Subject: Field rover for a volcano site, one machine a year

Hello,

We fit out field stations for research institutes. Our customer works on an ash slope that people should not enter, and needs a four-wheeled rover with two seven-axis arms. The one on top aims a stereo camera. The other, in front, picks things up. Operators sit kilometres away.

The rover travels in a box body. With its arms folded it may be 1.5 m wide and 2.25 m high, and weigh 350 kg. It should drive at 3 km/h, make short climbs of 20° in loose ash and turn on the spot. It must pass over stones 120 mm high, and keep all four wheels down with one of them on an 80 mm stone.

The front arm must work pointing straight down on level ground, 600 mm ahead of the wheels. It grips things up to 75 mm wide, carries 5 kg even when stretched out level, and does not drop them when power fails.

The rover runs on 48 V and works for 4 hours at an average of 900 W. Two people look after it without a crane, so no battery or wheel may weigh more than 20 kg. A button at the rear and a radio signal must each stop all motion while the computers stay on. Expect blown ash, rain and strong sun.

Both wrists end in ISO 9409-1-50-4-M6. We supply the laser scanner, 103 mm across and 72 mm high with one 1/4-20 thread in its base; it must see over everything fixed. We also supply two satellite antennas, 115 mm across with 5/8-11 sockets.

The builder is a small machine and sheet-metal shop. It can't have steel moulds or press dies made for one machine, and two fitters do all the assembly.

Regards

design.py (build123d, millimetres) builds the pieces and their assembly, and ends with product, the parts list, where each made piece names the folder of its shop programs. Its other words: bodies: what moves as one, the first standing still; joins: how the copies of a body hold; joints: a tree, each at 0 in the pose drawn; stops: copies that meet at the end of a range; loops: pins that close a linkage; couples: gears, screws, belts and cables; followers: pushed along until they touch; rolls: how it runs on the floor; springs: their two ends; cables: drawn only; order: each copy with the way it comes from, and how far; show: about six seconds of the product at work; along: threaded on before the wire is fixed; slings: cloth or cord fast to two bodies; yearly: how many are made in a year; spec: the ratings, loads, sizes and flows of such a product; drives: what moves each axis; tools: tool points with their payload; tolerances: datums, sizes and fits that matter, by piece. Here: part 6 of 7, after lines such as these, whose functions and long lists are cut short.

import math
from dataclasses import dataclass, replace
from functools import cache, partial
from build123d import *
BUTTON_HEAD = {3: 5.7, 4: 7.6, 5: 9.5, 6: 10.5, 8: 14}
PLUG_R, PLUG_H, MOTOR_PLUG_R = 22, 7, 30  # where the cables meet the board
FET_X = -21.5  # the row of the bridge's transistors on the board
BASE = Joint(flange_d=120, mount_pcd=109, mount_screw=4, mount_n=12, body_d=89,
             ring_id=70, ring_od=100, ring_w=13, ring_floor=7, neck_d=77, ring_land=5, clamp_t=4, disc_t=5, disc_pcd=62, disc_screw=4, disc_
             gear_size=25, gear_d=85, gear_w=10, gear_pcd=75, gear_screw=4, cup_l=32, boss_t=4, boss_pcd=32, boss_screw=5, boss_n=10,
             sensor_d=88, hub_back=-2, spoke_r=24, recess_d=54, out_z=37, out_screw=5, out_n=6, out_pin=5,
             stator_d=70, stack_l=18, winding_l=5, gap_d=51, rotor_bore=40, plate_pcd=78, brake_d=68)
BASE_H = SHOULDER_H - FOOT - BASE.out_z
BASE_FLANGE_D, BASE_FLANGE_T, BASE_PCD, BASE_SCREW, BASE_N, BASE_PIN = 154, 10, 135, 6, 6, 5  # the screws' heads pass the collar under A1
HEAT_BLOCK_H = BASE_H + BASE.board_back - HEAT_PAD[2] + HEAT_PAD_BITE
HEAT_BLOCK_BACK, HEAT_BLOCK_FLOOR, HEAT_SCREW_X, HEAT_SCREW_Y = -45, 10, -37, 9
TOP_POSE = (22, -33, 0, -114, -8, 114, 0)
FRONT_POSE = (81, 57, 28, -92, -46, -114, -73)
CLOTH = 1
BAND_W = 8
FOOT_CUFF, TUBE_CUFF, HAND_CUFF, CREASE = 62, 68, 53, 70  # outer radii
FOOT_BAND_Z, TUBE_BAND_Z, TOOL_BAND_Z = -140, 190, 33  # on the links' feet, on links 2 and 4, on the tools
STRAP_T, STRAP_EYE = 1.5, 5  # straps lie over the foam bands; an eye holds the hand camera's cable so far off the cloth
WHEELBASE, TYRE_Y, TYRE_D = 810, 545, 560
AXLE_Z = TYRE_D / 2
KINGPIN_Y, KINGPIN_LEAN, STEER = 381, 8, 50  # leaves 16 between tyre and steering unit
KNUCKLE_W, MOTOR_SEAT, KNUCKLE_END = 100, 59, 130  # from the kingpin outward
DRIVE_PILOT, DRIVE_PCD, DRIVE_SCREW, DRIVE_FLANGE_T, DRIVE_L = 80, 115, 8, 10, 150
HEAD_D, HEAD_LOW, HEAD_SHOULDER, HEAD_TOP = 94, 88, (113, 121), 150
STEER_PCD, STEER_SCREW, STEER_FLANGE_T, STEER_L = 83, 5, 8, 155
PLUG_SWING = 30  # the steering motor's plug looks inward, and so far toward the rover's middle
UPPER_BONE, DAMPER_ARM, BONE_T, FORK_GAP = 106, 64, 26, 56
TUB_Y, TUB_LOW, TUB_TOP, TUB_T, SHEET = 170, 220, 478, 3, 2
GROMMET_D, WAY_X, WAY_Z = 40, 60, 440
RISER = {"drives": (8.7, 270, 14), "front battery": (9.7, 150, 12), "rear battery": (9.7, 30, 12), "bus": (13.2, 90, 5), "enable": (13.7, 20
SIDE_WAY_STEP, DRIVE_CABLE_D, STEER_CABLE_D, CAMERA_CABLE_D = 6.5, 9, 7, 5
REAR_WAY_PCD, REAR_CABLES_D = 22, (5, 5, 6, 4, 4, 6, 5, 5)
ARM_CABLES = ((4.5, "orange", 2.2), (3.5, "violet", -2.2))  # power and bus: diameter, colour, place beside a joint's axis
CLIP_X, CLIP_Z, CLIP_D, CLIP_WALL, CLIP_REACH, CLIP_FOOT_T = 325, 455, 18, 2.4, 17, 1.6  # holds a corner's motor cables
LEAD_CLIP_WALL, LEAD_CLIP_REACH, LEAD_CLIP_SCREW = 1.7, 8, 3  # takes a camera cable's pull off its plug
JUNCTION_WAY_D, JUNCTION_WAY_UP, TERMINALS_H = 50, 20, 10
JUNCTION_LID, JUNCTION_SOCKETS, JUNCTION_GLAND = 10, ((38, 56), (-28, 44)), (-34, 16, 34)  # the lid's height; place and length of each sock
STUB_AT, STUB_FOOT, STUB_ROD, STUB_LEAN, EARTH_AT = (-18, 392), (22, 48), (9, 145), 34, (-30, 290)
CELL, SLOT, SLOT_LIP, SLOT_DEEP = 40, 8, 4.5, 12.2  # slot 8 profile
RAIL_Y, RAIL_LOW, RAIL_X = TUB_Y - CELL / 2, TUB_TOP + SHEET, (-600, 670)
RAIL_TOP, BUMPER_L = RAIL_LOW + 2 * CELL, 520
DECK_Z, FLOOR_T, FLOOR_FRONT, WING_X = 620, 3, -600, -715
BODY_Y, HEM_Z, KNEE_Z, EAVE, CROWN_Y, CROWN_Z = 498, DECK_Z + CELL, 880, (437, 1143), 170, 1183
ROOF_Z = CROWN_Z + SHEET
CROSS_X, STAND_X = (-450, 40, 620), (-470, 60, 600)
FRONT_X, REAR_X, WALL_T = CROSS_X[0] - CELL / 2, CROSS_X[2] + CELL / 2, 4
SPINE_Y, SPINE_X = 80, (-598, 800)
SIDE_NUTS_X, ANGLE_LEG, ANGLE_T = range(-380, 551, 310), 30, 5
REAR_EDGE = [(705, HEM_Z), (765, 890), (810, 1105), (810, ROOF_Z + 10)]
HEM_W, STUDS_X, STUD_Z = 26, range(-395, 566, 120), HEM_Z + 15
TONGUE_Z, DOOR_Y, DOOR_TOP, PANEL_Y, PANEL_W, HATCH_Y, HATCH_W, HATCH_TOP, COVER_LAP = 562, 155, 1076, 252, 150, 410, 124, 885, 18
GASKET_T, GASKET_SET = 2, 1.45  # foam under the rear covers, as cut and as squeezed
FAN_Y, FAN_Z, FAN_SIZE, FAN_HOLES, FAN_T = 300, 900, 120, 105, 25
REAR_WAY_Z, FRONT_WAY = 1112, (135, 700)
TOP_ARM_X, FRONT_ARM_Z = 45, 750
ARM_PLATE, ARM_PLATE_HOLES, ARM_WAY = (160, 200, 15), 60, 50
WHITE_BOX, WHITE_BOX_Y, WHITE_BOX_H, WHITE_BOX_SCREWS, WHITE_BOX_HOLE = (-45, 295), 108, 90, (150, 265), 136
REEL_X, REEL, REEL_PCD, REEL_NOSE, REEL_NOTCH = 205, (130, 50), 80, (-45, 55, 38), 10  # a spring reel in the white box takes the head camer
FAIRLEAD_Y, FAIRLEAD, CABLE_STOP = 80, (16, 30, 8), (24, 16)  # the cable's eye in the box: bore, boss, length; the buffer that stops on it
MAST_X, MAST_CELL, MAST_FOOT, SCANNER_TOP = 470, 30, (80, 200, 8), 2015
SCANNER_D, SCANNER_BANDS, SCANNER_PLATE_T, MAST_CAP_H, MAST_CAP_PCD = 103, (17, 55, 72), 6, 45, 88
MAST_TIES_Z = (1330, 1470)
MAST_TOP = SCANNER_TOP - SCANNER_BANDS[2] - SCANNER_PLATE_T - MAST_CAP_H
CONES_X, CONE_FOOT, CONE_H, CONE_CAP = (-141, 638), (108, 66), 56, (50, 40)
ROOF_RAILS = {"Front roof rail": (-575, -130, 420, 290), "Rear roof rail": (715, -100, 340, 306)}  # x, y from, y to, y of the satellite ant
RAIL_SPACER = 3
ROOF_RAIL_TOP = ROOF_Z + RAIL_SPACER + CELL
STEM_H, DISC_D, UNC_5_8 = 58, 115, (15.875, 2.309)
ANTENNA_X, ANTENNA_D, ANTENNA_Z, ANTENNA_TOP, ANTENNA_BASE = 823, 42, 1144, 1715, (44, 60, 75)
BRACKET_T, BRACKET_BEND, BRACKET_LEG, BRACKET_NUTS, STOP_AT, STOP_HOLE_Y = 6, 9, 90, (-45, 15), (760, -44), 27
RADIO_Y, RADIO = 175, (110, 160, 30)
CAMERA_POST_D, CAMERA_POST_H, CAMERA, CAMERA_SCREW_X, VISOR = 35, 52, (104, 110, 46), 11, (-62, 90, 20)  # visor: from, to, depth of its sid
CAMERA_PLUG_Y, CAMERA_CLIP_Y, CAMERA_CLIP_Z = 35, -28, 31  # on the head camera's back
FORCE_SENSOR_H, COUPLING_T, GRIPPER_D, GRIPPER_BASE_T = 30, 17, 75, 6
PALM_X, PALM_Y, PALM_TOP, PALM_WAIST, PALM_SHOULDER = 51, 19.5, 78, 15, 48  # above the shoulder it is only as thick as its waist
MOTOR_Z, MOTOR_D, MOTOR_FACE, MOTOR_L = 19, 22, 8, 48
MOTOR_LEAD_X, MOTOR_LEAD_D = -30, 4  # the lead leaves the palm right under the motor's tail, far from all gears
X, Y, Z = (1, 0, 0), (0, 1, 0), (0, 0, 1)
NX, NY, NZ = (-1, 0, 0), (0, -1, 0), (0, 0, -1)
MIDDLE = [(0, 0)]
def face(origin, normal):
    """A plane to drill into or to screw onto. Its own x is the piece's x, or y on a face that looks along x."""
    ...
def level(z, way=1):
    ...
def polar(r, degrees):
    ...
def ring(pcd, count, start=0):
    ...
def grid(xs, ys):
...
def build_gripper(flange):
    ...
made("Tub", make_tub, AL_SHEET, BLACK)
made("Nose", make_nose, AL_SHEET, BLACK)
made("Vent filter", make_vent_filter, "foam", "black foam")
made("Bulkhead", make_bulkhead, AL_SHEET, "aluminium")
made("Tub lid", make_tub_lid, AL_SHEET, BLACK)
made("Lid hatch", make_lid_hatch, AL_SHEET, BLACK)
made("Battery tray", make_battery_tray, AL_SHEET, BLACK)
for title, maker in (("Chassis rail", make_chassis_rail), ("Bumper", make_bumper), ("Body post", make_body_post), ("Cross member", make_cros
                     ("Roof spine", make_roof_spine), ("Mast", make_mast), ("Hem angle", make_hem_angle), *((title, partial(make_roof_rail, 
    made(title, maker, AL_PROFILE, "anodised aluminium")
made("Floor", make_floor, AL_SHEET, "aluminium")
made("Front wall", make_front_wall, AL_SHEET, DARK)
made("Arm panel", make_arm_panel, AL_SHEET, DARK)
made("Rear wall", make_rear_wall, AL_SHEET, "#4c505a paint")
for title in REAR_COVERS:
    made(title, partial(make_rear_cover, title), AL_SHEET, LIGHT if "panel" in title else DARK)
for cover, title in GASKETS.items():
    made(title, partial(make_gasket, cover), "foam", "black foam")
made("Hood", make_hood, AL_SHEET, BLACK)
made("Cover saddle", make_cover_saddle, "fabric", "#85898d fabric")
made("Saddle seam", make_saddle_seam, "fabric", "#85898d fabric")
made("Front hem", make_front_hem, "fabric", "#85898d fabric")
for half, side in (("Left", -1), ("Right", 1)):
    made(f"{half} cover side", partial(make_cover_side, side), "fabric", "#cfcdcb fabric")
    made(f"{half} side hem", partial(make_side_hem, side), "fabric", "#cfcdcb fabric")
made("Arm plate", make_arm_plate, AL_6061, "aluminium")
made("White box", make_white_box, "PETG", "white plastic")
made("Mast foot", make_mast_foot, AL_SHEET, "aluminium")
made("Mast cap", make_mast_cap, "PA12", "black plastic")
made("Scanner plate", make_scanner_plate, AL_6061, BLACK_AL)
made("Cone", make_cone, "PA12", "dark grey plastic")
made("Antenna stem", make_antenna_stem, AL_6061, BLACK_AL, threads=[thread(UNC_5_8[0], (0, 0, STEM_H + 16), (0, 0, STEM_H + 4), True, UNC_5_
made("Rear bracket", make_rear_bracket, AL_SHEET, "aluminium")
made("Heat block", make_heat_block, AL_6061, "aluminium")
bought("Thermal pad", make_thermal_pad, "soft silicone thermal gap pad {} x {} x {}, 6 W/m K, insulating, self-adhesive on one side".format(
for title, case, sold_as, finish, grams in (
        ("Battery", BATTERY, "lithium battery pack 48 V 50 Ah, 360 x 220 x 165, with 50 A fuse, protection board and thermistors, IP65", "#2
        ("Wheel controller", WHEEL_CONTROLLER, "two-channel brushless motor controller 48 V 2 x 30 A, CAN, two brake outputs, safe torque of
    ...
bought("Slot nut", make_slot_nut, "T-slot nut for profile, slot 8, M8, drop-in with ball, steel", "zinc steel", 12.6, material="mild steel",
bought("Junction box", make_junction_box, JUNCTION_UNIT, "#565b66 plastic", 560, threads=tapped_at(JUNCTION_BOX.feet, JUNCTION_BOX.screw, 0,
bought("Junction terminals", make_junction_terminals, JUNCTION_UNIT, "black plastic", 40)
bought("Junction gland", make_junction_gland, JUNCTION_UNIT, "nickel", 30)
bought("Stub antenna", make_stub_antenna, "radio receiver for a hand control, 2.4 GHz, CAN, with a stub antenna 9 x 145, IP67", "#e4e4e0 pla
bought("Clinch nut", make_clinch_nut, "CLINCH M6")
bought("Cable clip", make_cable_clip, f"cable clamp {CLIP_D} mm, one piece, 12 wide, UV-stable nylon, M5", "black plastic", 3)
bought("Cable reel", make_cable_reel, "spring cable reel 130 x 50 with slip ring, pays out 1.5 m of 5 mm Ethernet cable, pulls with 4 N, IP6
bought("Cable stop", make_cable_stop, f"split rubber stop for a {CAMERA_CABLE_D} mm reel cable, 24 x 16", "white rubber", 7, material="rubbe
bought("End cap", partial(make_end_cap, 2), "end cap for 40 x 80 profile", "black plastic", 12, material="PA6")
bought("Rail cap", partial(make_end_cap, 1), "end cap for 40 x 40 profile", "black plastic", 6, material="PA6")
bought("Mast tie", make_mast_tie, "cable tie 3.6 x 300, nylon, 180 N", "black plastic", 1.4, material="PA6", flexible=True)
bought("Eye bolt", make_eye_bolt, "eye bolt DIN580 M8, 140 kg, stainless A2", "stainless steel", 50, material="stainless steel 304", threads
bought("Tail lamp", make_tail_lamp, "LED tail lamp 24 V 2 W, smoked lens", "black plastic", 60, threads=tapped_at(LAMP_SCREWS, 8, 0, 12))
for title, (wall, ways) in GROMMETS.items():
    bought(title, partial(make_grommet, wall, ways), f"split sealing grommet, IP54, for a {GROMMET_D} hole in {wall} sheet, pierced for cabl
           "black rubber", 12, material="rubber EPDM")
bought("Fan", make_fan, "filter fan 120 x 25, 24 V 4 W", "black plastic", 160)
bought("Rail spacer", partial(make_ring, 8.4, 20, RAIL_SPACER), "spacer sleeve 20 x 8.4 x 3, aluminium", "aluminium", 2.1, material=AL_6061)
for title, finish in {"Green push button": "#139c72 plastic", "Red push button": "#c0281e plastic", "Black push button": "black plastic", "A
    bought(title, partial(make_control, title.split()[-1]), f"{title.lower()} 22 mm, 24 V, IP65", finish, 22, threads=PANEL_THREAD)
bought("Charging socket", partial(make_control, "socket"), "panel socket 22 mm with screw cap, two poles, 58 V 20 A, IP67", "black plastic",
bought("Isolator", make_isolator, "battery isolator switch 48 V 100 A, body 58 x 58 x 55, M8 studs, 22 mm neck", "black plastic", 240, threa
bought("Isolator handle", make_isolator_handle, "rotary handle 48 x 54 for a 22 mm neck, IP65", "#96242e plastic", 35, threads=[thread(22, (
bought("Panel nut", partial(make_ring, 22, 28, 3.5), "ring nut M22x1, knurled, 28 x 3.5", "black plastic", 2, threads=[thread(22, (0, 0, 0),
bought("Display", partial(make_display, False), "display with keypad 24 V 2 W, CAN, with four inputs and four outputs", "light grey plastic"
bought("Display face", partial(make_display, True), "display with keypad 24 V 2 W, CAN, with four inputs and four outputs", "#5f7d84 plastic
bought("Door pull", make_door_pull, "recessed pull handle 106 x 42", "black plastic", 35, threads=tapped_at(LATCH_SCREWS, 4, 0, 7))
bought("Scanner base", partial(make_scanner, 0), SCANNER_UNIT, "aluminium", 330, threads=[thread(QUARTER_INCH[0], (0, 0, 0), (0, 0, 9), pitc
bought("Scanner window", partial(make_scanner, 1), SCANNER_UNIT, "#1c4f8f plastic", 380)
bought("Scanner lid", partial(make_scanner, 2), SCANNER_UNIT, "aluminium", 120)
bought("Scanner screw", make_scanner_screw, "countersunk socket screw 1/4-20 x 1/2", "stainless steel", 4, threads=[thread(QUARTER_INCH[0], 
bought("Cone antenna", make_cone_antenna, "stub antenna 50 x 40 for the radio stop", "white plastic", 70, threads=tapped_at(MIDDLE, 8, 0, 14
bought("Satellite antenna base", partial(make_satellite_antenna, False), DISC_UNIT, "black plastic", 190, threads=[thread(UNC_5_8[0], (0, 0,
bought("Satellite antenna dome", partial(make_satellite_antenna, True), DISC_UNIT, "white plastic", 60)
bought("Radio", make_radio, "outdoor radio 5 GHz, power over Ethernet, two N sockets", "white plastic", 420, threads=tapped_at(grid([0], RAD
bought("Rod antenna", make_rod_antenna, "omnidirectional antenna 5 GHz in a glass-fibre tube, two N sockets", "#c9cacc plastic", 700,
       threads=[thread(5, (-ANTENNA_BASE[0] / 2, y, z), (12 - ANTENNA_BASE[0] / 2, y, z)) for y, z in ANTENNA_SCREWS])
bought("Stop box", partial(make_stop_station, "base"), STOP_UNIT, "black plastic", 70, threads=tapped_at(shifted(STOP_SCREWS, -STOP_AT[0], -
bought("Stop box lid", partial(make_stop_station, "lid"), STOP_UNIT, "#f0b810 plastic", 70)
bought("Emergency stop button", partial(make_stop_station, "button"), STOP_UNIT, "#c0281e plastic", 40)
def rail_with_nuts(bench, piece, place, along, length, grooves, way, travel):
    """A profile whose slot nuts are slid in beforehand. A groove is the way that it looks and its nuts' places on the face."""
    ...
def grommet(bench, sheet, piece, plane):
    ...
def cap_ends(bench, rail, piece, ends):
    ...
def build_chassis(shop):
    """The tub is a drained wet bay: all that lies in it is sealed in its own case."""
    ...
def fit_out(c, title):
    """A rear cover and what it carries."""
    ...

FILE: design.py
def build_body(shop):
    """Sealant, which isn't drawn, closes the walls' edges, the spines' grooves where they pass the walls, and the roof's screw holes."""
    b = shop.aside("body frame")
    floor = b.put("Floor", Pos(0, 0, DECK_Z))
    under = level(DECK_Z - FLOOR_T, -1)
    grommet(b, floor, "Floor grommet", Plane((FLOOR_WAY_X, 0, DECK_Z)))
    for title, case, x, y in ON_THE_FLOOR:
        b.put(title, place := Pos(x, y, DECK_Z) * Rot(0, 0, 180 * (y < 0)), Z, 170)
        UNITS.setdefault(title, []).append((place, case))
    b.screws("Button", 5, 12, under, flipped([p for _, case, x, y in ON_THE_FLOOR for p in shifted(case.feet, x, y)]))
    for x in CROSS_X:
        out = math.copysign(1, x)
        wall_nuts = [(x + out * CELL / 2, y, z) for y, z in WALL_SCREWS + (FRONT_PLATE_SCREWS if x < 0 else EYES) if x != CROSS_X[1]]
        if wall_nuts:
            rail_with_nuts(b, "Cross member", Pos(x, 0, DECK_Z + CELL / 2), Y, 2 * CROSS_Y, [((out, 0, 0), [p for p in wall_nuts if p[2] < HEM_Z])], Z, 3)
            for y in both(SPINE_Y):
                rail_with_nuts(b, "Upright", Pos(x, y, HEM_Z), Z, UPRIGHT_L, [((out, 0, 0), [p for p in wall_nuts if p[1] == y])], Z, 3)
        else:
            b.put("Cross member", Pos(x, 0, DECK_Z + CELL / 2), Z, 3)
            b.many("Upright", [Pos(x, y, HEM_Z) for y in both(SPINE_Y)], Z, 3)
    b.screws("Cap", 8, 60, under, grid(CROSS_X, both(SPINE_Y)))
    for way in (-1, 1):
        y = way * SIDE_RAIL_Y
        grooves = [(Z, [(x, y, HEM_Z) for x in SIDE_NUTS_X]), (NZ, [(x, y, DECK_Z) for x in SIDE_NUTS_X])]
        rail_with_nuts(b, "Side rail", Pos(0, y, DECK_Z + CELL / 2) * Rot(90 + 90 * way, 0, 0), X, REAR_X - FRONT_X, grooves, (0, way, 0), 5)
        b.core_screws(50, face((0, way * BODY_Y, DECK_Z + CELL / 2), (0, way, 0)), grid(CROSS_X, [0]))
        b.put("Hem angle", Pos((FRONT_X + REAR_X) / 2, way * BODY_Y, HEM_Z) * Rot(0, 0, 90 - 90 * way), Z, 3)
        y, z = way * SPINE_Y, CROWN_Z - CELL / 2
        spine = rail_with_nuts(b, "Roof spine", Pos(0, y, z), NX, SPINE_X[1] - SPINE_X[0], [(Z, [(x, v, CROWN_Z) for x, v in ROOF_SCREWS if v == y])], Z, 3)
        cap_ends(b, spine, "Rail cap", [((SPINE_X[0], y, z), NX), ((SPINE_X[1], y, z), X)])
    for plane, thick in ((under, FLOOR_T), (level(HEM_Z + ANGLE_T), ANGLE_T)):
        b.screws("Button", 8, thick + 11, plane, grid(SIDE_NUTS_X, both(SIDE_RAIL_Y)))
    b.core_screws(50, level(CROWN_Z), grid(CROSS_X, both(SPINE_Y)))
    shop.many("Body post", [Pos(x, y, RAIL_TOP) for x, y in grid(STAND_X, both(RAIL_Y))], Z, 3)
    shop.take(b, Z, 10)
    shop.core_screws(100, level(HEM_Z), [p for p in STAND_SCREWS if p[0] in CROSS_X])

    w = shop.aside("front wall", face((FRONT_X - SHEET, 0, 0), X).location)
    grommet(w, w.put("Front wall"), "Front grommet", Plane((*FRONT_WAY, SHEET)))
    w.many("Fan", [Pos(-FAN_Y, FAN_Z, SHEET), Pos(FAN_Y, FAN_Z, SHEET + FAN_T) * FLIP], Z, 3)  # one blows in, the other out
    w.screws("Button", 4, 35, level(0, -1), flipped(FAN_SCREWS), lock_nut=True)
    w.nuts(4, level(SHEET + FAN_T), FAN_SCREWS)
    shop.take(w, NX, 240)
    shop.at(w.frame).screws("Button", 8, 12, level(0, -1), flipped(WALL_SCREWS))
    shop.screws("Cap", 8, 70, level(DECK_Z), [p for p in STAND_SCREWS if p[0] not in CROSS_X])
    rear = shop.at(face((REAR_X, 0, 0), X).location)
    w = rear.aside("rear wall")
    wall = w.put("Rear wall")
    join("press", wall, *w.many("Clinch nut", [Pos(*p) * FLIP for p in cover_screws("Rear door")[1]], NZ, 3))
    rear.take(w, Z, 180)
    rear.screws("Button", 8, 14, level(WALL_T), WALL_SCREWS)
    rear.many("Eye bolt", [Pos(*p, WALL_T) for p in EYES], Z, 15)
    grommet(rear, wall, "Rear grommet", Plane((0, REAR_WAY_Z, WALL_T)))
    for title, (middles, *_) in REAR_COVERS.items():
        size, screws = cover_screws(title)
        for y in middles:
            join("glue", wall, rear.put(GASKETS[title], Pos(y, 0, WALL_T), Z, 3))
            place = Pos(y, 0, WALL_T + GASKET_SET)
            if title == "Rear hatch":
                rear.put(title, place, Z, 3)
            else:
                rear.take(fit_out(rear.aside(title.lower(), place), title), Z, ISOLATOR[1] + 25)
            rear.at(place).screws("Button", size, 2 * size, level(SHEET), screws)

    h = shop.aside("hood and reel")
    hood = h.put("Hood")
    h.put("Cable reel", Pos(REEL_X, 0, ROOF_Z), Z, 3)
    h.screws("Button", 5, 12, level(CROWN_Z, -1), flipped(shifted(REEL_SCREWS, REEL_X, 0)))
    shop.take(h, Z, 565)
    c = shop.aside("cover")
    saddle = c.put("Cover saddle")
    join("sew", saddle, c.put("Front hem", HERE, NX, 20), *c.many("Saddle seam", [Pos(TOP_ARM_X, 0, 0) * Rot(0, 0, a) for a in (0, 180)], Z, 20))
    for half, way in (("Left", -1), ("Right", 1)):
        panel = c.put(f"{half} cover side", HERE, (0, way, 0), 10)
        join("sew", panel, saddle, c.put(f"{half} side hem", HERE, (0, way, 0), 10))
    shop.take(c, Z, 620)
    for way in (-1, 1):
        shop.screws("Button", 4, 10, face((0, way * (BODY_Y + SHEET + 2 * CLOTH), STUD_Z), (0, way, 0)), grid(STUDS_X, [0]))
    return hood


def arm_foot(plate, sheet):
    grommet(plate, sheet, "Arm grommet", Plane.XY)
    seat = plate.put("Arm plate", HERE, Z, 5)
    plate.screws("Cap", 8, 20, level(ARM_PLATE[2] - 8), PLATE_SCREWS, 30)
    foot = plate.at(Pos(0, 0, ARM_PLATE[2]))
    join("press", seat, *dowels(foot, BASE_PIN, 16, BASE_PINS, -10))
    heat_block = foot.put("Heat block", HERE, Z, 5)
    foot.screws("Cap", BASE_SCREW, 20, level(HEAT_BLOCK_FLOOR), HEAT_SCREWS, HEAT_BLOCK_H + 5)
    join("glue", heat_block, foot.put("Thermal pad", Pos(FET_X, 0, HEAT_BLOCK_H), Z, 5))
    foot.put("Arm base", HERE, Z, HEAT_BLOCK_H + 10)
    foot.screws("Countersunk", BASE_SCREW, 20, level(BASE_FLANGE_T), ring(BASE_PCD, BASE_N), BASE_H + 20)
    return foot


def build_roof(shop):
    roof = shop.at(Pos(0, 0, ROOF_Z))
    for k, x in enumerate(CONES_X):
        c = roof.aside(f"cone {k + 1}", Pos(x, -SPINE_Y, 0))
        c.put("Cone")
        c.put("Cone antenna", Pos(0, 0, CONE_H), Z, 3)
        c.light_screws(8, 20, level(CONE_H - CONE_FLOOR, -1), MIDDLE, 70)
        roof.take(c, Z, 5)
        roof.at(Pos(x, -SPINE_Y, 0)).light_screws(8, 20, level(CONE_FLOOR), grid(CONE_SCREWS, [0]), 110)
    for title, (x, start, end, disc) in ROOF_RAILS.items():
        r = roof.aside(title.lower(), Pos(x, 0, RAIL_SPACER + CELL))
        if x > 0:
            rail = rail_with_nuts(r, title, Pos(0, 0, -CELL / 2), Y, end - start, [(Z, [(0, y, 0) for y in BRACKET_NUTS])], Z, 0)
            r.put("Radio", Pos(0, RADIO_Y, 0), Z, 3)
        else:
            rail = r.put(title, Pos(0, 0, -CELL / 2))
        cap_ends(r, rail, "Rail cap", [((0, start, -CELL / 2), NY), ((0, end, -CELL / 2), Y)])
        r.put("Antenna stem", Pos(0, disc, 0), Z, 3)
        r.core_screws(40, level(-CELL, -1), flipped(grid([0], [disc, *(RADIO_Y + y for y in RADIO_SCREWS if x > 0)])))
        r.unit([("Satellite antenna base", None), ("Satellite antenna dome", None)], Pos(0, disc, STEM_H), Z, 18)
        roof.many("Rail spacer", [Pos(x, y, 0) for y in both(SPINE_Y)], Z, 4)
        roof.take(r, Z, 5)
        roof.core_screws(45, level(RAIL_SPACER + CELL), grid([x], both(SPINE_Y)))
    b = shop.aside("rear bracket")
    b.put("Rear bracket")
    b.unit([("Stop box", None), ("Stop box lid", None), ("Emergency stop button", None)], Pos(*STOP_AT, BRACKET_TOP), Z, 3)
    b.screws("Button", 4, 12, level(ROOF_RAIL_TOP, -1), flipped(STOP_SCREWS))
    b.put("Rod antenna", Pos(ANTENNA_X, 0, ANTENNA_Z), X, 3)
    b.screws("Button", 5, 16, face((BRACKET_X - BRACKET_T, 0, ANTENNA_Z), NX), flipped(ANTENNA_SCREWS))
    shop.take(b, Z, 120)
    shop.screws("Button", 8, 16, level(BRACKET_TOP), grid([REAR_RAIL_X], BRACKET_NUTS))
    m = roof.aside("mast", Pos(MAST_X, 0, 0))
    m.put("Mast foot")
    mast = m.put("Mast", Pos(0, 0, MAST_FOOT[2]), Z, 3)
    m.screws("Countersunk", 6, 25, level(0, -1), MAST_CORES)
    top = m.at(Pos(0, 0, MAST_TOP - ROOF_Z))
    top.put("Mast cap", HERE, Z, 3)
    top.light_screws(6, 25, level(MAST_CAP_FLOOR), MAST_CORES, 62)
    s = top.aside("scanner", Pos(0, 0, MAST_CAP_H))
    s.put("Scanner plate")
    s.unit([("Scanner base", None), ("Scanner window", None), ("Scanner lid", None)], Pos(0, 0, SCANNER_PLATE_T), Z, 3)
    s.put("Scanner screw", FLIP, NZ, 15)
    top.take(s, Z, 3)
    for way in (-1, 1):
        top.screws("Cap", 4, 10, level(MAST_CAP_H - 5, -1), [p for p in ring(MAST_CAP_PCD, 4, 45) if p[0] * way > 0])
        top.sideways((way, 0, 0), 60)
    roof.take(m, Z, 5)
    roof.screws("Cap", 8, 20, level(MAST_FOOT[2]), MAST_SCREWS)
    join("tie", mast, *(shop.wind("Mast tie", Pos(MAST_X, 0, z)) for z in MAST_TIES_Z))


UNITS = {}
shop = Bench()
corners = build_chassis(shop)
hubs = {name: build_corner(corner, name) for name, corner in corners.items()}
hood = build_body(shop)
top_foot = arm_foot(shop.at(Pos(TOP_ARM_X, 0, ROOF_Z)), hood)
shop.put("White box", Pos(0, 0, ROOF_Z), Z, 175)
shop.light_screws(8, 90, level(ROOF_Z + WHITE_BOX_H - BOX_SEAT), BOX_SCREWS, 105)
fairlead = face((WHITE_BOX[0], FAIRLEAD_Y, ROOF_Z + REEL_NOSE[2]), NX).location
shop.put("Cable stop", fairlead, NX, 3)
top_links, _ = build_arm(top_foot, "top", TOP_POSE)
camera_head, head_clip = build_camera_head(top_links[-1])
dress_arm("top", top_links, TOP_POSE)
TOOLS.append({"on": on_body(camera_head, "Camera post"), "at": spot(top_links[-1].frame), "payload_kg": 7})
arm_panel = shop.put("Arm panel", face((FRONT_X - SHEET, 0, 0), X).location, NX, 5)
front_foot = arm_foot(shop.at(Pos(FRONT_X - SHEET, 0, FRONT_ARM_Z) * Rot(0, -90, 0)), arm_panel)
front_links, front_wrist = build_arm(front_foot, "front", FRONT_POSE)
gripper, hand_camera, hand_clip = build_gripper(front_links[-1])
dress_arm("front", front_links, FRONT_POSE)
build_roof(shop)
for name, hub in hubs.items():
    WHEELS.append([hub.body, build_wheel(hub, name + " tyre and rim")])


# ================================================================ cables
def socket(title, k, n=0):
    """A unit's socket and the way that it looks."""
    frame, case = UNITS[title][n]
    return spot(frame, case.socket(k)), heading(frame)


def lead(start, *rest):
    """Stations on the chassis from one socket to another; both look away from their units."""
    *way, (end, out) = rest
    return run("chassis", HERE, start, *way, (end, [-v for v in out]))


def back(stations):
    return [(point, [-v for v in way]) for point, way in stations[::-1]]


def up_through_floor(name):
    """A cable's place in the grommets of lid and floor."""
    x, y = polar(*RISER[name][:2])
    return [((FLOOR_WAY_X + x, y, RAIL_LOW - 8), Z), ((FLOOR_WAY_X + x, y, DECK_Z + 10), Z)]


def in_at_the_rear(k):
    """One of eight places in the rear wall's grommet."""
    y, z = ring(REAR_WAY_PCD, 8, 22.5)[k]
    return [((REAR_X + 20, y, REAR_WAY_Z + z), NX), ((REAR_X - 30, y, REAR_WAY_Z + z), NX), ((540, 6 * y, 1000 + 4 * z), (-0.3, y / 20, -1))]


def over_the_edge(y, k):
    """From the roof round the hood's rear edge and into the body."""
    z = on_roof(y)
    return [((REAR_EDGE[-1][0], y, z), X), ((832, 0.9 * y, z - 36), NZ), ((775, 0.6 * y, 1090), (-1, -y / 250, 0)), *in_at_the_rear(k)]


def on_roof(y):
    return ROOF_Z + CLOTH + 5 - max(abs(y) - CROWN_Y, 0) * (CROWN_Z - EAVE[1]) / (EAVE[0] - CROWN_Y)


def junction(k):
    x, z = [*ring(32, 8, 22.5), (0, 0)][k]
    return (JUNCTION_AT[0] + x, TERMINALS_H - TUB_Y, JUNCTION_AT[1] + JUNCTION_WAY_UP + z), Y


def wire_wheel(name, n, way_in):
    """Supply, bus and enable come from the junction box; two motor cables leave by the tub's side, follow it clear of the steered tyre, and hang in loops from a clip."""
    end, side = (-1 if "front" in name else 1), (-1 if "left" in name else 1)
    axle, frame = end * WHEELBASE / 2, corners[name].frame

    def window(k):
        y = socket("Wheel controller", k, n)[0][1]
        return [((axle + end * 85, y, 425), Z), ((axle + end * 40, y, 444), (-end, 0, 0)), ((axle - end * 25, y, 440), (-end, 0, 0))]

    def out_by_the_side(dz, in_clip):
        sag = [((125, side * 240, 410 + 2 * dz), X)] if end > 0 else [((WAY_X, side * (222 - dz), 478), Z), ((0, side * 192, 518 + dz), NX), ((-150, side * 188, 508 + dz), (-1, 0, -0.2))]
        along_the_wall = [((end * x, side * (TUB_Y + CLIP_D / 2 + CLIP_WALL), CLIP_Z + in_clip), (end, 0, 0)) for x in (CLIP_X - 75, CLIP_X - 8, CLIP_X + 8)]
        return [((WAY_X + end * SIDE_WAY_STEP, side * y, WAY_Z + dz), (0, side, 0)) for y in (TUB_Y - 25, TUB_Y + 12)] + sag + along_the_wall

    cable(7, "black", lead(socket("Wheel controller", 1, n), *window(1), junction(way_in)))
    outer = 2 * (socket("Wheel controller", 2, n)[0][1] * side > CONTROLLER_AT[0])
    cable(DRIVE_CABLE_D, "red", run("chassis", HERE, socket("Wheel controller", outer, n), *window(outer), *out_by_the_side(-SIDE_WAY_STEP, -3.8),
                        ((end * 352, side * 235, 425), (-0.2 * end, 0.6 * side, -1)), ((end * 315, side * 235, 295), NZ)),
          run(name + " knuckle", frame * Pos(0, KINGPIN_Y, AXLE_Z), ((-end * side * 45, MOTOR_SEAT - DRIVE_L - 50, -30), (end * side, 0, 0.2)), ((0, MOTOR_SEAT - DRIVE_L - 8, 0), Y)))
    cable(STEER_CABLE_D, "red", run("chassis", HERE, socket("Wheel controller", 2 - outer, n), *window(2 - outer), *out_by_the_side(SIDE_WAY_STEP, 4.8),
                        ((end * 352, side * 225, 470), (0, side, 0.5)), ((end * 345, side * 262, 545), (0.3 * end, side, 0.2))),
          run(name + " steering head", frame * Pos(0, KINGPIN_Y, AXLE_Z) * LEAN, ((*polar(42, 270 - end * side * PLUG_SWING), HEAD_TOP + STEER_L - 28), (*polar(1, 90 - end * side * PLUG_SWING), 0))))


def wire_panel(fuse, relay, supply, bus):
    """The display reads four buttons and drives the three lamps; the right green button goes to the safety relay, as its reset."""
    panel = REAR_X + WALL_T + GASKET_SET + SHEET

    def behind(u, v, deep):
        return (panel - deep, u - PANEL_Y, v), NX

    reset = CONTROLS[2]
    *ports, power_port, bus_port = (behind(u, DISPLAY_Z + v, 0) for u, v in [*ring(15, 9, 170)[:7], (-2.6, 0), (2.6, 0)])
    cable(17, "red", lead(fuse(0), behind(*ISOLATOR_AT, SHEET + ISOLATOR[1])))
    cable(8, "orange", lead(fuse(6), ((450, -170, 840), (1, -1, 0.4)), behind(*CHARGING_AT, CONTROL_DEEP)))
    cable(5, "grey", lead(supply, ((530, -254, 960), (1, 0, 1)), power_port))
    cable(5, "violet", lead(bus, ((300, -20, 960), (0.6, -1, 0.2)), ((530, -240, DISPLAY_Z), X), bus_port))
    cable(3, "yellow", lead(relay(9), ((480, -120, 920), (1, -1, 0.3)), behind(*reset[1:], CONTROL_DEEP)))
    for port, (_, u, v) in zip(ports, (control for control in CONTROLS if control is not reset)):
        cable(2.5, "grey", lead(port, (behind(u * 0.8, (v + DISPLAY_Z) / 2, CONTROL_DEEP + 30 + (DISPLAY_Z - v) / 8)[0], NZ), behind(u, v, CONTROL_DEEP)))


def wire_cameras(switch):
    """Each cable is clamped beside its camera's plug.

    The top one hangs to the roof with 1.1 m outside its stop, too short to slide over the eave. The stretched arm, wound round its first axis, takes 1.9 m:
    the reel pays out the rest, and draws it in again up to the stop.
    The front one is strapped to links 1 and 2. Its one free loop of 1.05 m spans the last five axes, which take 0.97 m when all are stretched and wound."""
    plug = (-CAMERA[0] / 2, CAMERA_PLUG_Y, CAMERA_CLIP_Z - LEAD_CLIP_REACH)
    cable(CAMERA_CABLE_D, "blue", run(camera_head.body, camera_head.frame, (plug, NX), ((plug[0] - 19, plug[1] - 19, plug[2]), NY)), head_clip,
          run(camera_head.body, HERE, ((-418, -105, 1668), (-0.1, 1, -0.45)), ((-380, -50, 1590), (0.35, 0.35, -1))),
          run("chassis", HERE, ((-335, -15, 1420), (0.15, 0.2, -1)), ((-295, 70, 1245), (0, 1, -0.9)), ((-300, 205, on_roof(205)), (0.1, 1, -0.15)), ((-222, 285, on_roof(285)), X),
              ((-150, 175, on_roof(175) + 6), (0.2, -1, 0.25))),
          run("chassis", fairlead, ((0, 0, CABLE_STOP[1] + 12), NZ), ((0, 0, -FAIRLEAD[2]), NZ)), run("chassis", Pos(REEL_X, 0, ROOF_Z), (REEL_NOSE, X)))
    cable(CAMERA_CABLE_D, "blue", lead(((REEL_X, REEL[0] / 2, on_roof(0)), Y), ((REEL_X, WHITE_BOX_Y + 10, on_roof(0)), Y), ((REEL_X + 30, CROWN_Y + 15, on_roof(CROWN_Y)), (1, 1, -0.1)),
                                       ((WHITE_BOX[1] + 80, 240, on_roof(240)), X), *over_the_edge(240, 1), switch(5)))

    def through_strap(link, r, z):
        return run(link.body, link.frame, *(((0, r + STRAP_EYE, z + dz), NZ) for dz in (BAND_W + 2, -2)))

    shoulder, upper_arm, ledge = *front_links[1:3], DECK_Z + CAMERA_CABLE_D / 2
    cable(CAMERA_CABLE_D, "black", run(hand_camera.body, hand_camera.frame, ((-30, 0, 10), NX)), run(gripper.body, gripper.frame, ((PALM_X + 18, 3, 26), NY), ((PALM_X - 10, -PALM_Y - 6, 30), NX)), hand_clip,
          run(gripper.body, HERE, ((-1232, 160, 765), (-0.1, 1, -0.8))),
          run("chassis", HERE, ((-1295, 275, 620), (-0.3, 0.6, -1)), ((-1260, 370, 445), (1, 0.2, 0)), ((-1145, 335, 595), (0.6, -0.3, 1)), ((-1030, 275, 660), (1, -0.4, 0.1))),
          run(upper_arm.body, upper_arm.frame, ((0, TUBE_WAIST + 24, TUBE_BAND_Z + 52), (0, -0.6, -1))), through_strap(upper_arm, TUBE_WAIST, TUBE_BAND_Z),
          run(upper_arm.body, upper_arm.frame, ((0, TUBE_WAIST + 18, TUBE_BAND_Z - 26), (0, 0.6, -1)), ((0, 126, 85), (0, 0.35, -1))), run(shoulder.body, shoulder.frame, ((0, 142, 0), (-0.35, 0, -1)), ((0, 115, -90), (0, -0.75, -1))),
          through_strap(shoulder, FOOT_CUFF, FOOT_BAND_Z), run(shoulder.body, shoulder.frame, ((0, FOOT_CUFF + 20, FOOT_BAND_Z - 27), (0, 0.8, -1))),
          lead(((-590, 85, 636), (0.4, 1, -0.45)), ((-578, 170, ledge), Y), ((-540, 205, 640), (1, 0, 0.7)), ((-524, 160, 690), (0.2, -1, 0.5)), ((FRONT_X - 16, *FRONT_WAY), X), ((FRONT_X + 25, *FRONT_WAY), X),
               ((-380, 125, 780), (1, 0, 1)), ((150, 130, 895), X), switch(4)))


def wire_side_box():
    """The hand control's receiver plugs into the upper socket; the earth lead bonds the box to the tub."""
    (x, z), (up, long), gland = JUNCTION_AT, JUNCTION_SOCKETS[0], JUNCTION_GLAND
    plug = x + JUNCTION_BOX.size[0] / 2 + long
    cable(5, "grey", run("chassis", TUB_LEFT.location, ((plug, z + up, FITTINGS_H), X), ((plug + 38, (z + up + STUB_AT[1]) / 2, FITTINGS_H), NY), ((STUB_AT[0] + STUB_FOOT[0] / 2, STUB_AT[1], FITTINGS_H), NX)))
    low = z - JUNCTION_BOX.size[1] / 2 - gland[2]
    cable(4, "#9fb040", run("chassis", TUB_LEFT.location, ((x + gland[0], low, FITTINGS_H), NY), ((x + gland[0] + 30, low - 26, FITTINGS_H), X), ((EARTH_AT[0] - BUTTON_HEAD[5] / 2, EARTH_AT[1], 2.5), (1, 0.2, 0))))

def wire_body():
    fuse, line, contactor, relay, switch, receiver = (partial(socket, title) for title in ("Fuse block", "Line contactor", "Contactor", "Safety relay", "Network switch", "Satellite receiver"))
    rail_24, rail_12, computer, scanner = (partial(socket, title) for title in ("Converter 24 V", "Converter 12 V", "Computer", "Scanner interface"))

    def controller(k, n):
        """An arm controller's sockets, counted from the front."""
        return socket("Arm controller", ARM_CONTROLLER.sockets - 1 - k if n else k, n)

    def down_through_floor(name):
        return back(up_through_floor(name))

    for n, (name, end, way_in) in enumerate((("front battery", -1, 6), ("rear battery", 1, 5))):  # the batteries' leads have slack for lowering their trays
        cable(RISER[name][2], "red", lead(socket("Battery", 1 - n, n), ((end * 345, 15, 435), NY), ((end * 265, -65, 420), (-end, 0, 0)), ((FLOOR_WAY_X + end * 55, -20, 420), (-end, 0.5, 0.2)),
                                         *up_through_floor(name), ((300, 10 + 16 * n, 780), X), fuse(5 - n)))
        cable(4, "grey", lead(socket("Battery", n, n), ((end * 215, 30, 405), NY), ((end * 170, -100, 395), (-end, -0.3, 0)), junction(way_in)))
    cable(17, "red", lead(fuse(3), ((400, -90, 780), (-1, -1, 0)), line(0)))
    cable(17, "red", lead(line(2), ((302, -105, 765), (1, 1.8, 0)), contactor(0)))
    cable(RISER["drives"][2], "red", lead(contactor(4), *down_through_floor("drives"), junction(1)))
    cable(RISER["bus"][2], "violet", lead(computer(2), ((170, 110, 760), NY), *down_through_floor("bus"), junction(2)))
    cable(RISER["enable"][2], "yellow", lead(relay(0), ((180, 25, 755), (-1, -0.7, 0)), *down_through_floor("enable"), junction(8)))
    cable(6, "red", lead(fuse(1), rail_24(0)))
    cable(6, "red", lead(fuse(2), rail_12(0)))
    cable(4, "grey", lead(rail_24(1), ((400, -90, 830), (-1, 1, 0)), relay(8)))
    cable(4, "yellow", lead(relay(3), contactor(1)))
    cable(4, "yellow", lead(relay(4), ((295, -50, 810), NY), line(1)))
    wire_panel(fuse, relay, rail_24(2), computer(1))
    cable(RISER["lamp"][2], "black", lead(rail_24(3), ((300, -140, 830), NX), down_through_floor("lamp")[0], ((FLOOR_WAY_X + 12.4, -5.8, 605), NZ), ((300, -20, 520), X), ((620, 0, 495), (1, 0, -0.5)), ((690, 0, 462), X),
                                          ((RAIL_X[1] + CELL + 10, 0, RAIL_LOW + CELL - 13), NZ)))
    cable(4, "grey", lead(computer(0), ((60, 150, 800), (-1, -0.6, 0)), ((-20, 30, 740), (-1, -1, -1)), socket("Inertial unit", 0)))
    cable(5, "black", lead(rail_12(1), ((470, -50, 860), Y), switch(7)))
    cable(4, "black", lead(rail_12(2), ((490, 0, 900), Y), receiver(3)))
    cable(4, "grey", lead(receiver(0), ((380, 50, 880), NY), computer(0, 1)))
    for n, side in enumerate((1, -1)):
        cable(5, "black", lead(rail_12(6 + n), ((350, side * 100 - 150, 840), (-1, 1 + side, 0)), computer(4 - 3 * n, n)))
        cable(5, "blue", lead(switch(n), ((340, 120 + side * 110, 800), (-1, side - 1, 0)), computer(3 - n, n)))
        over = [((150, side * 140, 850 + 14 * k), NX) for k in range(3)]
        cable(8, "red", lead(contactor(2 + n), over[0], controller(4, n)))
        cable(4, "yellow", lead(relay(1 + n), ((150, side * 110, 830), (-1, side * 0.4, 0)), controller(5, n)))
        cable(4, "grey", lead(rail_24(6 + n), over[1], controller(3, n)))
        cable(5, "blue", lead(switch(2 + n), over[2], controller(2, n)))
        cable(3, "black", lead(rail_24(4 + n), ((150, side * 200, 910), NX), ((FRONT_X + FAN_T, side * (FAN_Y - 56), FAN_Z + 30), X)))
    for n, (foot, before) in enumerate(((top_foot, ((-60, 0, 1000), (1, -0.3, 1))), (front_foot, ((-370, -30, 810), (-0.6, 0.6, -1))))):
        board = BASE_H + BASE.board_back - PLUG_H
        for k, (d, colour, x) in enumerate(ARM_CABLES):
            cable(d, colour, run("chassis", HERE, controller(k, n), before), run("chassis", foot.frame, ((2 * x, 0, -45), Z), ((2 * x, 0, 4 - ARM_PLATE[2]), Z), ((x, PLUG_R, board), Z)))

    for k, x in enumerate(CONES_X):
        y = -125 - 10 * (x < 0)
        cable(4, "black", lead(((x + 5, -SPINE_Y - CONE_CAP[0] / 2 + 1, ROOF_Z + CONE_H + 6), NY), ((x + 70, y, on_roof(y)), X), *over_the_edge(y, 4 - k), relay(5 + k)))
    for k, (x, _, _, disc) in enumerate(ROOF_RAILS.values()):
        y = 262 + 24 * k
        drop = [((x + 42, disc, ROOF_RAIL_TOP + STEM_H + 5), (0.5, 0, -1)), *[((x + 130, y, on_roof(y)), X)] * (x < 0)]
        cable(5, "black", lead(*drop, *over_the_edge(y, -k)[k:], receiver(1 + k)))
    cable(6, "yellow", lead(((STOP_AT[0] + 34, STOP_AT[1] - 16, BRACKET_TOP + 12), X), ((838, -66, 1180), NZ), ((775, -45, 1060), NX), *in_at_the_rear(5), relay(7)))
    radio = REAR_RAIL_X + RADIO[0] / 2, ROOF_RAIL_TOP + RADIO[2] / 2
    cable(6, "black", lead(((radio[0], RADIO_Y + 45, radio[1]), X), *over_the_edge(RADIO_Y + 45, 2)[1:], switch(6)))
    for _, y in ANTENNA_PLUGS:
        cable(8, "black", lead(((ANTENNA_X, y, ANTENNA_Z - 22), NZ), ((838, y + 10, 1055), NZ), ((790, y + 70, 985), (-0.6, 1, 0)), ((790, y + 135, 1060), (0.3, 0.2, 1)), ((828, y + 150, 1200), Z), ((radio[0], y + 155, radio[1]), X)))
    mast = MAST_X - MAST_CELL / 2 - 3
    cable(5, "grey", lead(((MAST_X - SCANNER_D / 2, 0, SCANNER_TOP - SCANNER_BANDS[2] + 9), NX), ((mast - 44, 0, MAST_TOP + 38), NZ), ((mast, 0, MAST_TOP - 40), NZ), ((mast, 0, MAST_TIES_Z[1] - 5), NZ), ((394, 0, 1260), (-0.3, -0.1, -1)),
                           ((370, -80, on_roof(0) + 3), NY), ((450, -148, on_roof(148)), X), *over_the_edge(-148, 6), scanner(0)))
    cable(4, "black", lead(rail_12(3), ((475, -230, 760), Y), scanner(1)))
    cable(5, "blue", lead(scanner(2), ((370, -200, 770), (-1, -0.3, 0)), ((230, -228, 770), NX), computer(3, 1)))
    wire_cameras(switch)
    wire_side_box()
    for d, colour, x in ARM_CABLES:
        cable(d, colour, front_wrist(x), run(gripper.body, front_links[-1].frame, ((x, 0, -5), Z)))
    # The force sensor passes 48 V and CAN on to the gripper's driver. A turn of the lead under the driver pays out, so that it is plugged in with the gripper lifted.
    in_hand, socket_z = partial(run, gripper.body, gripper.frame), -DRIVER_MODULE[2] - DRIVER_SOCKET[2] / 2
    cable(2.5, "black", in_hand(((0, 0, -COUPLING_T - 6), Z), ((6, 3, -13.5), (1, 0.8, 0.4)), ((4, 14, -12), (-1, 0.3, 0)), ((-13.5, 3, -11.5), NY), ((-DRIVER_SOCKET[0] / 2, -DRIVER_SOCKET_Y, socket_z), X)))
    for d, colour, y in ((2, "blue", -0.8), (1.5, "grey", 1.1)):  # the three phases, and the hall sensors
        cable(d, colour, in_hand(((MOTOR_LEAD_X, y, MOTOR_Z - MOTOR_D / 2), NZ), ((MOTOR_LEAD_X, y, 2), NZ), ((MOTOR_LEAD_X + 7, y, -5), X), ((-DRIVER_MODULE[0] / 2 - 3, y, -5), X)))


for corner_name, controller_number, junction_way in (("rear left", 0, 7), ("rear right", 1, 0), ("front right", 2, 3), ("front left", 3, 4)):
    wire_wheel(corner_name, controller_number, junction_way)
wire_body()


def arm_pose(arm, *angles):
    return {f"{arm} A{k + 1}": angle for k, angle in enumerate(angles)}


def steer(angle):
    """Front and rear wheels steer against each other."""
    rise = (TYRE_Y - KINGPIN_Y) * math.sin(math.radians(KINGPIN_LEAN)) * (1 - math.cos(math.radians(angle)))
    return {key: value for name in corners for key, value in ((f"{name} steering", angle if "front" in name else -angle), (f"{name} suspension", round(rise * DAMPER_ARM / UPPER_BONE, 1)))}


if __name__ == "__main__":
    shape = {name: MAKERS[name]() for name in PLACES}
    assembly = Compound(children=[
        *[place * shape["Tub"] for place in PLACES["Tub"]],  # Tub
        *[place * shape["Clinch nut"] for place in PLACES["Clinch nut"]],  # Clinch nut
        *[place * shape["Nose"] for place in PLACES["Nose"]],  # Nose
        *[place * shape["Vent filter"] for place in PLACES["Vent filter"]],  # Vent filter
        *[place * shape["Bulkhead"] for place in PLACES["Bulkhead"]],  # Bulkhead
        *[place * shape["Wheel controller"] for place in PLACES["Wheel controller"]],  # Wheel controller
        *[place * shape["Cap screw M5x20, thread lock"] for place in PLACES["Cap screw M5x20, thread lock"]],  # Cap screw M5x20, thread lock
        *[place * shape["Tie plate"] for place in PLACES["Tie plate"]],  # Tie plate
        *[place * shape["Dowel 6x16"] for place in PLACES["Dowel 6x16"]],  # Dowel 6x16
        *[place * shape["Hanger"] for place in PLACES["Hanger"]],  # Hanger
        *[place * shape["Button screw M8x30"] for place in PLACES["Button screw M8x30"]],  # Button screw M8x30
        *[place * shape["Lock nut M8"] for place in PLACES["Lock nut M8"]],  # Lock nut M8
        *[place * shape["Cap screw M6x25, thread lock"] for place in PLACES["Cap screw M6x25, thread lock"]],  # Cap screw M6x25, thread lock
        *[place * shape["Cap screw M6x20, thread lock"] for place in PLACES["Cap screw M6x20, thread lock"]],  # Cap screw M6x20, thread lock
        *[place * shape["Suspension post"] for place in PLACES["Suspension post"]],  # Suspension post
        *[place * shape["Junction box"] for place in PLACES["Junction box"]],  # Junction box
        *[place * shape["Junction terminals"] for place in PLACES["Junction terminals"]],  # Junction terminals
        *[place * shape["Junction gland"] for place in PLACES["Junction gland"]],  # Junction gland
        *[place * shape["Stub antenna"] for place in PLACES["Stub antenna"]],  # Stub antenna
        *[place * shape["Button screw M5x12, thread lock"] for place in PLACES["Button screw M5x12, thread lock"]],  # Button screw M5x12, thread lock
        *[place * shape["Button screw M5x12"] for place in PLACES["Button screw M5x12"]],  # Button screw M5x12
        *[place * shape["Lock nut M5"] for place in PLACES["Lock nut M5"]],  # Lock nut M5
        *[place * shape["Side grommet"] for place in PLACES["Side grommet"]],  # Side grommet
        *[place * shape["Cable clip"] for place in PLACES["Cable clip"]],  # Cable clip
        *[place * shape["Battery tray"] for place in PLACES["Battery tray"]],  # Battery tray
        *[place * shape["Battery"] for place in PLACES["Battery"]],  # Battery
        *[place * shape["Button screw M8x12, thread lock"] for place in PLACES["Button screw M8x12, thread lock"]],  # Button screw M8x12, thread lock
        *[place * shape["Button screw M6x10, thread lock"] for place in PLACES["Button screw M6x10, thread lock"]],  # Button screw M6x10, thread lock
        *[place * shape["Tub lid"] for place in PLACES["Tub lid"]],  # Tub lid
        *[place * shape["Lid grommet"] for place in PLACES["Lid grommet"]],  # Lid grommet
        *[place * shape["Lid hatch"] for place in PLACES["Lid hatch"]],  # Lid hatch
        *[place * shape["Button screw M6x12, thread lock"] for place in PLACES["Button screw M6x12, thread lock"]],  # Button screw M6x12, thread lock
        *[place * shape["Chassis rail"] for place in PLACES["Chassis rail"]],  # Chassis rail
        *[place * shape["Slot nut"] for place in PLACES["Slot nut"]],  # Slot nut
        *[place * shape["Button screw M8x16, thread lock"] for place in PLACES["Button screw M8x16, thread lock"]],  # Button screw M8x16, thread lock
        *[place * shape["Bumper"] for place in PLACES["Bumper"]],  # Bumper
        *[place * shape["End cap"] for place in PLACES["End cap"]],  # End cap
        *[place * shape["Tail lamp"] for place in PLACES["Tail lamp"]],  # Tail lamp
        *[place * shape["Countersunk screw M8x50, thread lock"] for place in PLACES["Countersunk screw M8x50, thread lock"]],  # Countersunk screw M8x50, thread lock
        *[place * shape["Washer M8"] for place in PLACES["Washer M8"]],  # Washer M8
        *[place * shape["Cap screw M8x50, thread lock"] for place in PLACES["Cap screw M8x50, thread lock"]],  # Cap screw M8x50, thread lock
        *[place * shape["Knuckle"] for place in PLACES["Knuckle"]],  # Knuckle
        *[place * shape["Hub bearing cup"] for place in PLACES["Hub bearing cup"]],  # Hub bearing cup
        *[place * shape["Hub bearing cone"] for place in PLACES["Hub bearing cone"]],  # Hub bearing cone
        *[place * shape["Hub seal"] for place in PLACES["Hub seal"]],  # Hub seal
        *[place * shape["Wheel hub"] for place in PLACES["Wheel hub"]],  # Wheel hub
        *[place * shape["Hub nut"] for place in PLACES["Hub nut"]],  # Hub nut
        *[place * shape["Wheel stud"] for place in PLACES["Wheel stud"]],  # Wheel stud
        *[place * shape["Wheel cap"] for place in PLACES["Wheel cap"]],  # Wheel cap
        *[place * shape["Drive gearmotor"] for place in PLACES["Drive gearmotor"]],  # Drive gearmotor
        *[place * shape["Drive shaft"] for place in PLACES["Drive shaft"]],  # Drive shaft
        *[place * shape["Cap screw M8x25, thread lock"] for place in PLACES["Cap screw M8x25, thread lock"]],  # Cap screw M8x25, thread lock
        *[place * shape["Lock pin"] for place in PLACES["Lock pin"]],  # Lock pin
        *[place * shape["Kingpin"] for place in PLACES["Kingpin"]],  # Kingpin
        *[place * shape["Kingpin plug"] for place in PLACES["Kingpin plug"]],  # Kingpin plug
        *[place * shape["Countersunk screw M6x20, thread lock"] for place in PLACES["Countersunk screw M6x20, thread lock"]],  # Countersunk screw M6x20, thread lock
        *[place * shape["Steering head"] for place in PLACES["Steering head"]],  # Steering head
        *[place * shape["Kingpin bearing cup"] for place in PLACES["Kingpin bearing cup"]],  # Kingpin bearing cup
        *[place * shape["Kingpin bearing cone"] for place in PLACES["Kingpin bearing cone"]],  # Kingpin bearing cone
        *[place * shape["Kingpin seal"] for place in PLACES["Kingpin seal"]],  # Kingpin seal
        *[place * shape["Pivot bush"] for place in PLACES["Pivot bush"]],  # Pivot bush
        *[place * shape["Kingpin nut"] for place in PLACES["Kingpin nut"]],  # Kingpin nut
        *[place * shape["Steering gearmotor"] for place in PLACES["Steering gearmotor"]],  # Steering gearmotor
        *[place * shape["Steering shaft"] for place in PLACES["Steering shaft"]],  # Steering shaft
        *[place * shape["Cap screw M5x16, thread lock"] for place in PLACES["Cap screw M5x16, thread lock"]],  # Cap screw M5x16, thread lock
        *[place * shape["Upper wishbone"] for place in PLACES["Upper wishbone"]],  # Upper wishbone
        *[place * shape["Lower wishbone"] for place in PLACES["Lower wishbone"]],  # Lower wishbone
        *[place * shape["Ball joint ring"] for place in PLACES["Ball joint ring"]],  # Ball joint ring
        *[place * shape["Ball joint ball"] for place in PLACES["Ball joint ball"]],  # Ball joint ball
        *[place * shape["Ball joint circlip"] for place in PLACES["Ball joint circlip"]],  # Ball joint circlip
        *[place * shape["Pivot screw"] for place in PLACES["Pivot screw"]],  # Pivot screw
        *[place * shape["Lock nut M10"] for place in PLACES["Lock nut M10"]],  # Lock nut M10
        *[place * shape["Damper spring"] for place in PLACES["Damper spring"]],  # Damper spring
        *[place * shape["Damper body"] for place in PLACES["Damper body"]],  # Damper body
        *[place * shape["Damper rod"] for place in PLACES["Damper rod"]],  # Damper rod
        *[place * shape["Ball joint spacer"] for place in PLACES["Ball joint spacer"]],  # Ball joint spacer
        *[place * shape["Cap screw M12x50, thread lock"] for place in PLACES["Cap screw M12x50, thread lock"]],  # Cap screw M12x50, thread lock
        *[place * shape["Floor"] for place in PLACES["Floor"]],  # Floor
        *[place * shape["Floor grommet"] for place in PLACES["Floor grommet"]],  # Floor grommet
        *[place * shape["Arm controller"] for place in PLACES["Arm controller"]],  # Arm controller
        *[place * shape["Computer"] for place in PLACES["Computer"]],  # Computer
        *[place * shape["Converter 24 V"] for place in PLACES["Converter 24 V"]],  # Converter 24 V
        *[place * shape["Converter 12 V"] for place in PLACES["Converter 12 V"]],  # Converter 12 V
        *[place * shape["Network switch"] for place in PLACES["Network switch"]],  # Network switch
        *[place * shape["Satellite receiver"] for place in PLACES["Satellite receiver"]],  # Satellite receiver
        *[place * shape["Inertial unit"] for place in PLACES["Inertial unit"]],  # Inertial unit
        *[place * shape["Safety relay"] for place in PLACES["Safety relay"]],  # Safety relay
        *[place * shape["Contactor"] for place in PLACES["Contactor"]],  # Contactor
        *[place * shape["Line contactor"] for place in PLACES["Line contactor"]],  # Line contactor
        *[place * shape["Fuse block"] for place in PLACES["Fuse block"]],  # Fuse block
        *[place * shape["Scanner interface"] for place in PLACES["Scanner interface"]],  # Scanner interface
        *[place * shape["Cross member"] for place in PLACES["Cross member"]],  # Cross member
        *[place * shape["Upright"] for place in PLACES["Upright"]],  # Upright
        *[place * shape["Cap screw M8x60, thread lock"] for place in PLACES["Cap screw M8x60, thread lock"]],  # Cap screw M8x60, thread lock
        *[place * shape["Side rail"] for place in PLACES["Side rail"]],  # Side rail
        *[place * shape["Hem angle"] for place in PLACES["Hem angle"]],  # Hem angle
        *[place * shape["Roof spine"] for place in PLACES["Roof spine"]],  # Roof spine
        *[place * shape["Rail cap"] for place in PLACES["Rail cap"]],  # Rail cap
        *[place * shape["Button screw M8x14, thread lock"] for place in PLACES["Button screw M8x14, thread lock"]],  # Button screw M8x14, thread lock
        *[place * shape["Body post"] for place in PLACES["Body post"]],  # Body post
        *[place * shape["Cap screw M8x100, thread lock"] for place in PLACES["Cap screw M8x100, thread lock"]],  # Cap screw M8x100, thread lock
        *[place * shape["Front wall"] for place in PLACES["Front wall"]],  # Front wall
        *[place * shape["Front grommet"] for place in PLACES["Front grommet"]],  # Front grommet
        *[place * shape["Fan"] for place in PLACES["Fan"]],  # Fan
        *[place * shape["Button screw M4x35"] for place in PLACES["Button screw M4x35"]],  # Button screw M4x35
        *[place * shape["Lock nut M4"] for place in PLACES["Lock nut M4"]],  # Lock nut M4
        *[place * shape["Cap screw M8x70, thread lock"] for place in PLACES["Cap screw M8x70, thread lock"]],  # Cap screw M8x70, thread lock
        *[place * shape["Rear wall"] for place in PLACES["Rear wall"]],  # Rear wall
        *[place * shape["Eye bolt"] for place in PLACES["Eye bolt"]],  # Eye bolt
        *[place * shape["Rear grommet"] for place in PLACES["Rear grommet"]],  # Rear grommet
        *[place * shape["Door gasket"] for place in PLACES["Door gasket"]],  # Door gasket
        *[place * shape["Rear door"] for place in PLACES["Rear door"]],  # Rear door
        *[place * shape["Door pull"] for place in PLACES["Door pull"]],  # Door pull
        *[place * shape["Button screw M4x8, thread lock"] for place in PLACES["Button screw M4x8, thread lock"]],  # Button screw M4x8, thread lock
        *[place * shape["Panel gasket"] for place in PLACES["Panel gasket"]],  # Panel gasket

        *[place * shape["Control panel"] for place in PLACES["Control panel"]],  # Control panel
        *[place * shape["Display"] for place in PLACES["Display"]],  # Display
        *[place * shape["Display face"] for place in PLACES["Display face"]],  # Display face
        *[place * shape["Isolator"] for place in PLACES["Isolator"]],  # Isolator
        *[place * shape["Isolator handle"] for place in PLACES["Isolator handle"]],  # Isolator handle
        *[place * shape["Green push button"] for place in PLACES["Green push button"]],  # Green push button
        *[place * shape["Panel nut"] for place in PLACES["Panel nut"]],  # Panel nut
        *[place * shape["Red push button"] for place in PLACES["Red push button"]],  # Red push button
        *[place * shape["Black push button"] for place in PLACES["Black push button"]],  # Black push button
        *[place * shape["Amber lamp"] for place in PLACES["Amber lamp"]],  # Amber lamp
        *[place * shape["Green lamp"] for place in PLACES["Green lamp"]],  # Green lamp
        *[place * shape["Charging socket"] for place in PLACES["Charging socket"]],  # Charging socket
        *[place * shape["Blank panel"] for place in PLACES["Blank panel"]],  # Blank panel
        *[place * shape["Button screw M4x10"] for place in PLACES["Button screw M4x10"]],  # Button screw M4x10
        *[place * shape["Hatch gasket"] for place in PLACES["Hatch gasket"]],  # Hatch gasket
        *[place * shape["Rear hatch"] for place in PLACES["Rear hatch"]],  # Rear hatch
        *[place * shape["Hood"] for place in PLACES["Hood"]],  # Hood
        *[place * shape["Cable reel"] for place in PLACES["Cable reel"]],  # Cable reel
        *[place * shape["Cover saddle"] for place in PLACES["Cover saddle"]],  # Cover saddle
        *[place * shape["Front hem"] for place in PLACES["Front hem"]],  # Front hem
        *[place * shape["Saddle seam"] for place in PLACES["Saddle seam"]],  # Saddle seam
        *[place * shape["Left cover side"] for place in PLACES["Left cover side"]],  # Left cover side
        *[place * shape["Left side hem"] for place in PLACES["Left side hem"]],  # Left side hem
        *[place * shape["Right cover side"] for place in PLACES["Right cover side"]],  # Right cover side
        *[place * shape["Right side hem"] for place in PLACES["Right side hem"]],  # Right side hem
        *[place * shape["Button screw M4x10, thread lock"] for place in PLACES["Button screw M4x10, thread lock"]],  # Button screw M4x10, thread lock
        *[place * shape["Arm grommet"] for place in PLACES["Arm grommet"]],  # Arm grommet
        *[place * shape["Arm plate"] for place in PLACES["Arm plate"]],  # Arm plate
        *[place * shape["Cap screw M8x20, thread lock"] for place in PLACES["Cap screw M8x20, thread lock"]],  # Cap screw M8x20, thread lock
        *[place * shape["Dowel 5x16"] for place in PLACES["Dowel 5x16"]],  # Dowel 5x16
        *[place * shape["Heat block"] for place in PLACES["Heat block"]],  # Heat block
        *[place * shape["Thermal pad"] for place in PLACES["Thermal pad"]],  # Thermal pad
        *[place * shape["Arm base"] for place in PLACES["Arm base"]],  # Arm base
        *[place * shape["White box"] for place in PLACES["White box"]],  # White box
        *[place * shape["Cap screw M8x90, nylon patch"] for place in PLACES["Cap screw M8x90, nylon patch"]],  # Cap screw M8x90, nylon patch
        *[place * shape["Cable stop"] for place in PLACES["Cable stop"]],  # Cable stop
        *[place * shape["Base gear housing"] for place in PLACES["Base gear housing"]],  # Base gear housing
        *[place * shape["Shoulder circular spline"] for place in PLACES["Shoulder circular spline"]],  # Shoulder circular spline
        *[place * shape["Joint spline ring"] for place in PLACES["Joint spline ring"]],  # Joint spline ring
        *[place * shape["Cap screw M4x20, thread lock"] for place in PLACES["Cap screw M4x20, thread lock"]],  # Cap screw M4x20, thread lock
        *[place * shape["Base outer shim"] for place in PLACES["Base outer shim"]],  # Base outer shim
        *[place * shape["Base bearing outer ring"] for place in PLACES["Base bearing outer ring"]],  # Base bearing outer ring
        *[place * shape["Base bearing inner ring"] for place in PLACES["Base bearing inner ring"]],  # Base bearing inner ring
        *[place * shape["Base outer clamp ring"] for place in PLACES["Base outer clamp ring"]],  # Base outer clamp ring
        *[place * shape["Base torque sensor"] for place in PLACES["Base torque sensor"]],  # Base torque sensor
        *[place * shape["Joint inner shim"] for place in PLACES["Joint inner shim"]],  # Joint inner shim
        *[place * shape["Base inner clamp ring"] for place in PLACES["Base inner clamp ring"]],  # Base inner clamp ring
        *[place * shape["Cap screw M4x14, thread lock"] for place in PLACES["Cap screw M4x14, thread lock"]],  # Cap screw M4x14, thread lock
        *[place * shape["Dowel 4x12"] for place in PLACES["Dowel 4x12"]],  # Dowel 4x12
        *[place * shape["Shoulder flexspline"] for place in PLACES["Shoulder flexspline"]],  # Shoulder flexspline
        *[place * shape["Cap screw M5x14, thread lock"] for place in PLACES["Cap screw M5x14, thread lock"]],  # Cap screw M5x14, thread lock
        *[place * shape["Shoulder cable tube"] for place in PLACES["Shoulder cable tube"]],  # Shoulder cable tube
        *[place * shape["Joint strain gauges"] for place in PLACES["Joint strain gauges"]],  # Joint strain gauges
        *[place * shape["Shoulder motor housing"] for place in PLACES["Shoulder motor housing"]],  # Shoulder motor housing
        *[place * shape["Joint seal"] for place in PLACES["Joint seal"]],  # Joint seal
        *[place * shape["Wave spring"] for place in PLACES["Wave spring"]],  # Wave spring
        *[place * shape["Rotor bearing outer ring"] for place in PLACES["Rotor bearing outer ring"]],  # Rotor bearing outer ring
        *[place * shape["Rotor bearing inner ring"] for place in PLACES["Rotor bearing inner ring"]],  # Rotor bearing inner ring
        *[place * shape["Shoulder stator"] for place in PLACES["Shoulder stator"]],  # Shoulder stator
        *[place * shape["Shoulder rotor shaft"] for place in PLACES["Shoulder rotor shaft"]],  # Shoulder rotor shaft
        *[place * shape["Shoulder magnet rotor"] for place in PLACES["Shoulder magnet rotor"]],  # Shoulder magnet rotor
        *[place * shape["Tube seal"] for place in PLACES["Tube seal"]],  # Tube seal
        *[place * shape["Joint bearing plate"] for place in PLACES["Joint bearing plate"]],  # Joint bearing plate
        *[place * shape["Countersunk screw M3x10, thread lock"] for place in PLACES["Countersunk screw M3x10, thread lock"]],  # Countersunk screw M3x10, thread lock
        *[place * shape["Shoulder wave generator"] for place in PLACES["Shoulder wave generator"]],  # Shoulder wave generator
        *[place * shape["Cap screw M3x50, thread lock"] for place in PLACES["Cap screw M3x50, thread lock"]],  # Cap screw M3x50, thread lock
        *[place * shape["Tube bearing outer ring"] for place in PLACES["Tube bearing outer ring"]],  # Tube bearing outer ring
        *[place * shape["Tube bearing inner ring"] for place in PLACES["Tube bearing inner ring"]],  # Tube bearing inner ring
        *[place * shape["Brake key"] for place in PLACES["Brake key"]],  # Brake key
        *[place * shape["Joint brake"] for place in PLACES["Joint brake"]],  # Joint brake
        *[place * shape["Joint brake disc"] for place in PLACES["Joint brake disc"]],  # Joint brake disc
        *[place * shape["Countersunk screw M3x20, thread lock"] for place in PLACES["Countersunk screw M3x20, thread lock"]],  # Countersunk screw M3x20, thread lock
        *[place * shape["Motor encoder ring"] for place in PLACES["Motor encoder ring"]],  # Motor encoder ring
        *[place * shape["Encoder reader"] for place in PLACES["Encoder reader"]],  # Encoder reader
        *[place * shape["Link encoder ring"] for place in PLACES["Link encoder ring"]],  # Link encoder ring
        *[place * shape["Board spacer"] for place in PLACES["Board spacer"]],  # Board spacer
        *[place * shape["Drive board"] for place in PLACES["Drive board"]],  # Drive board
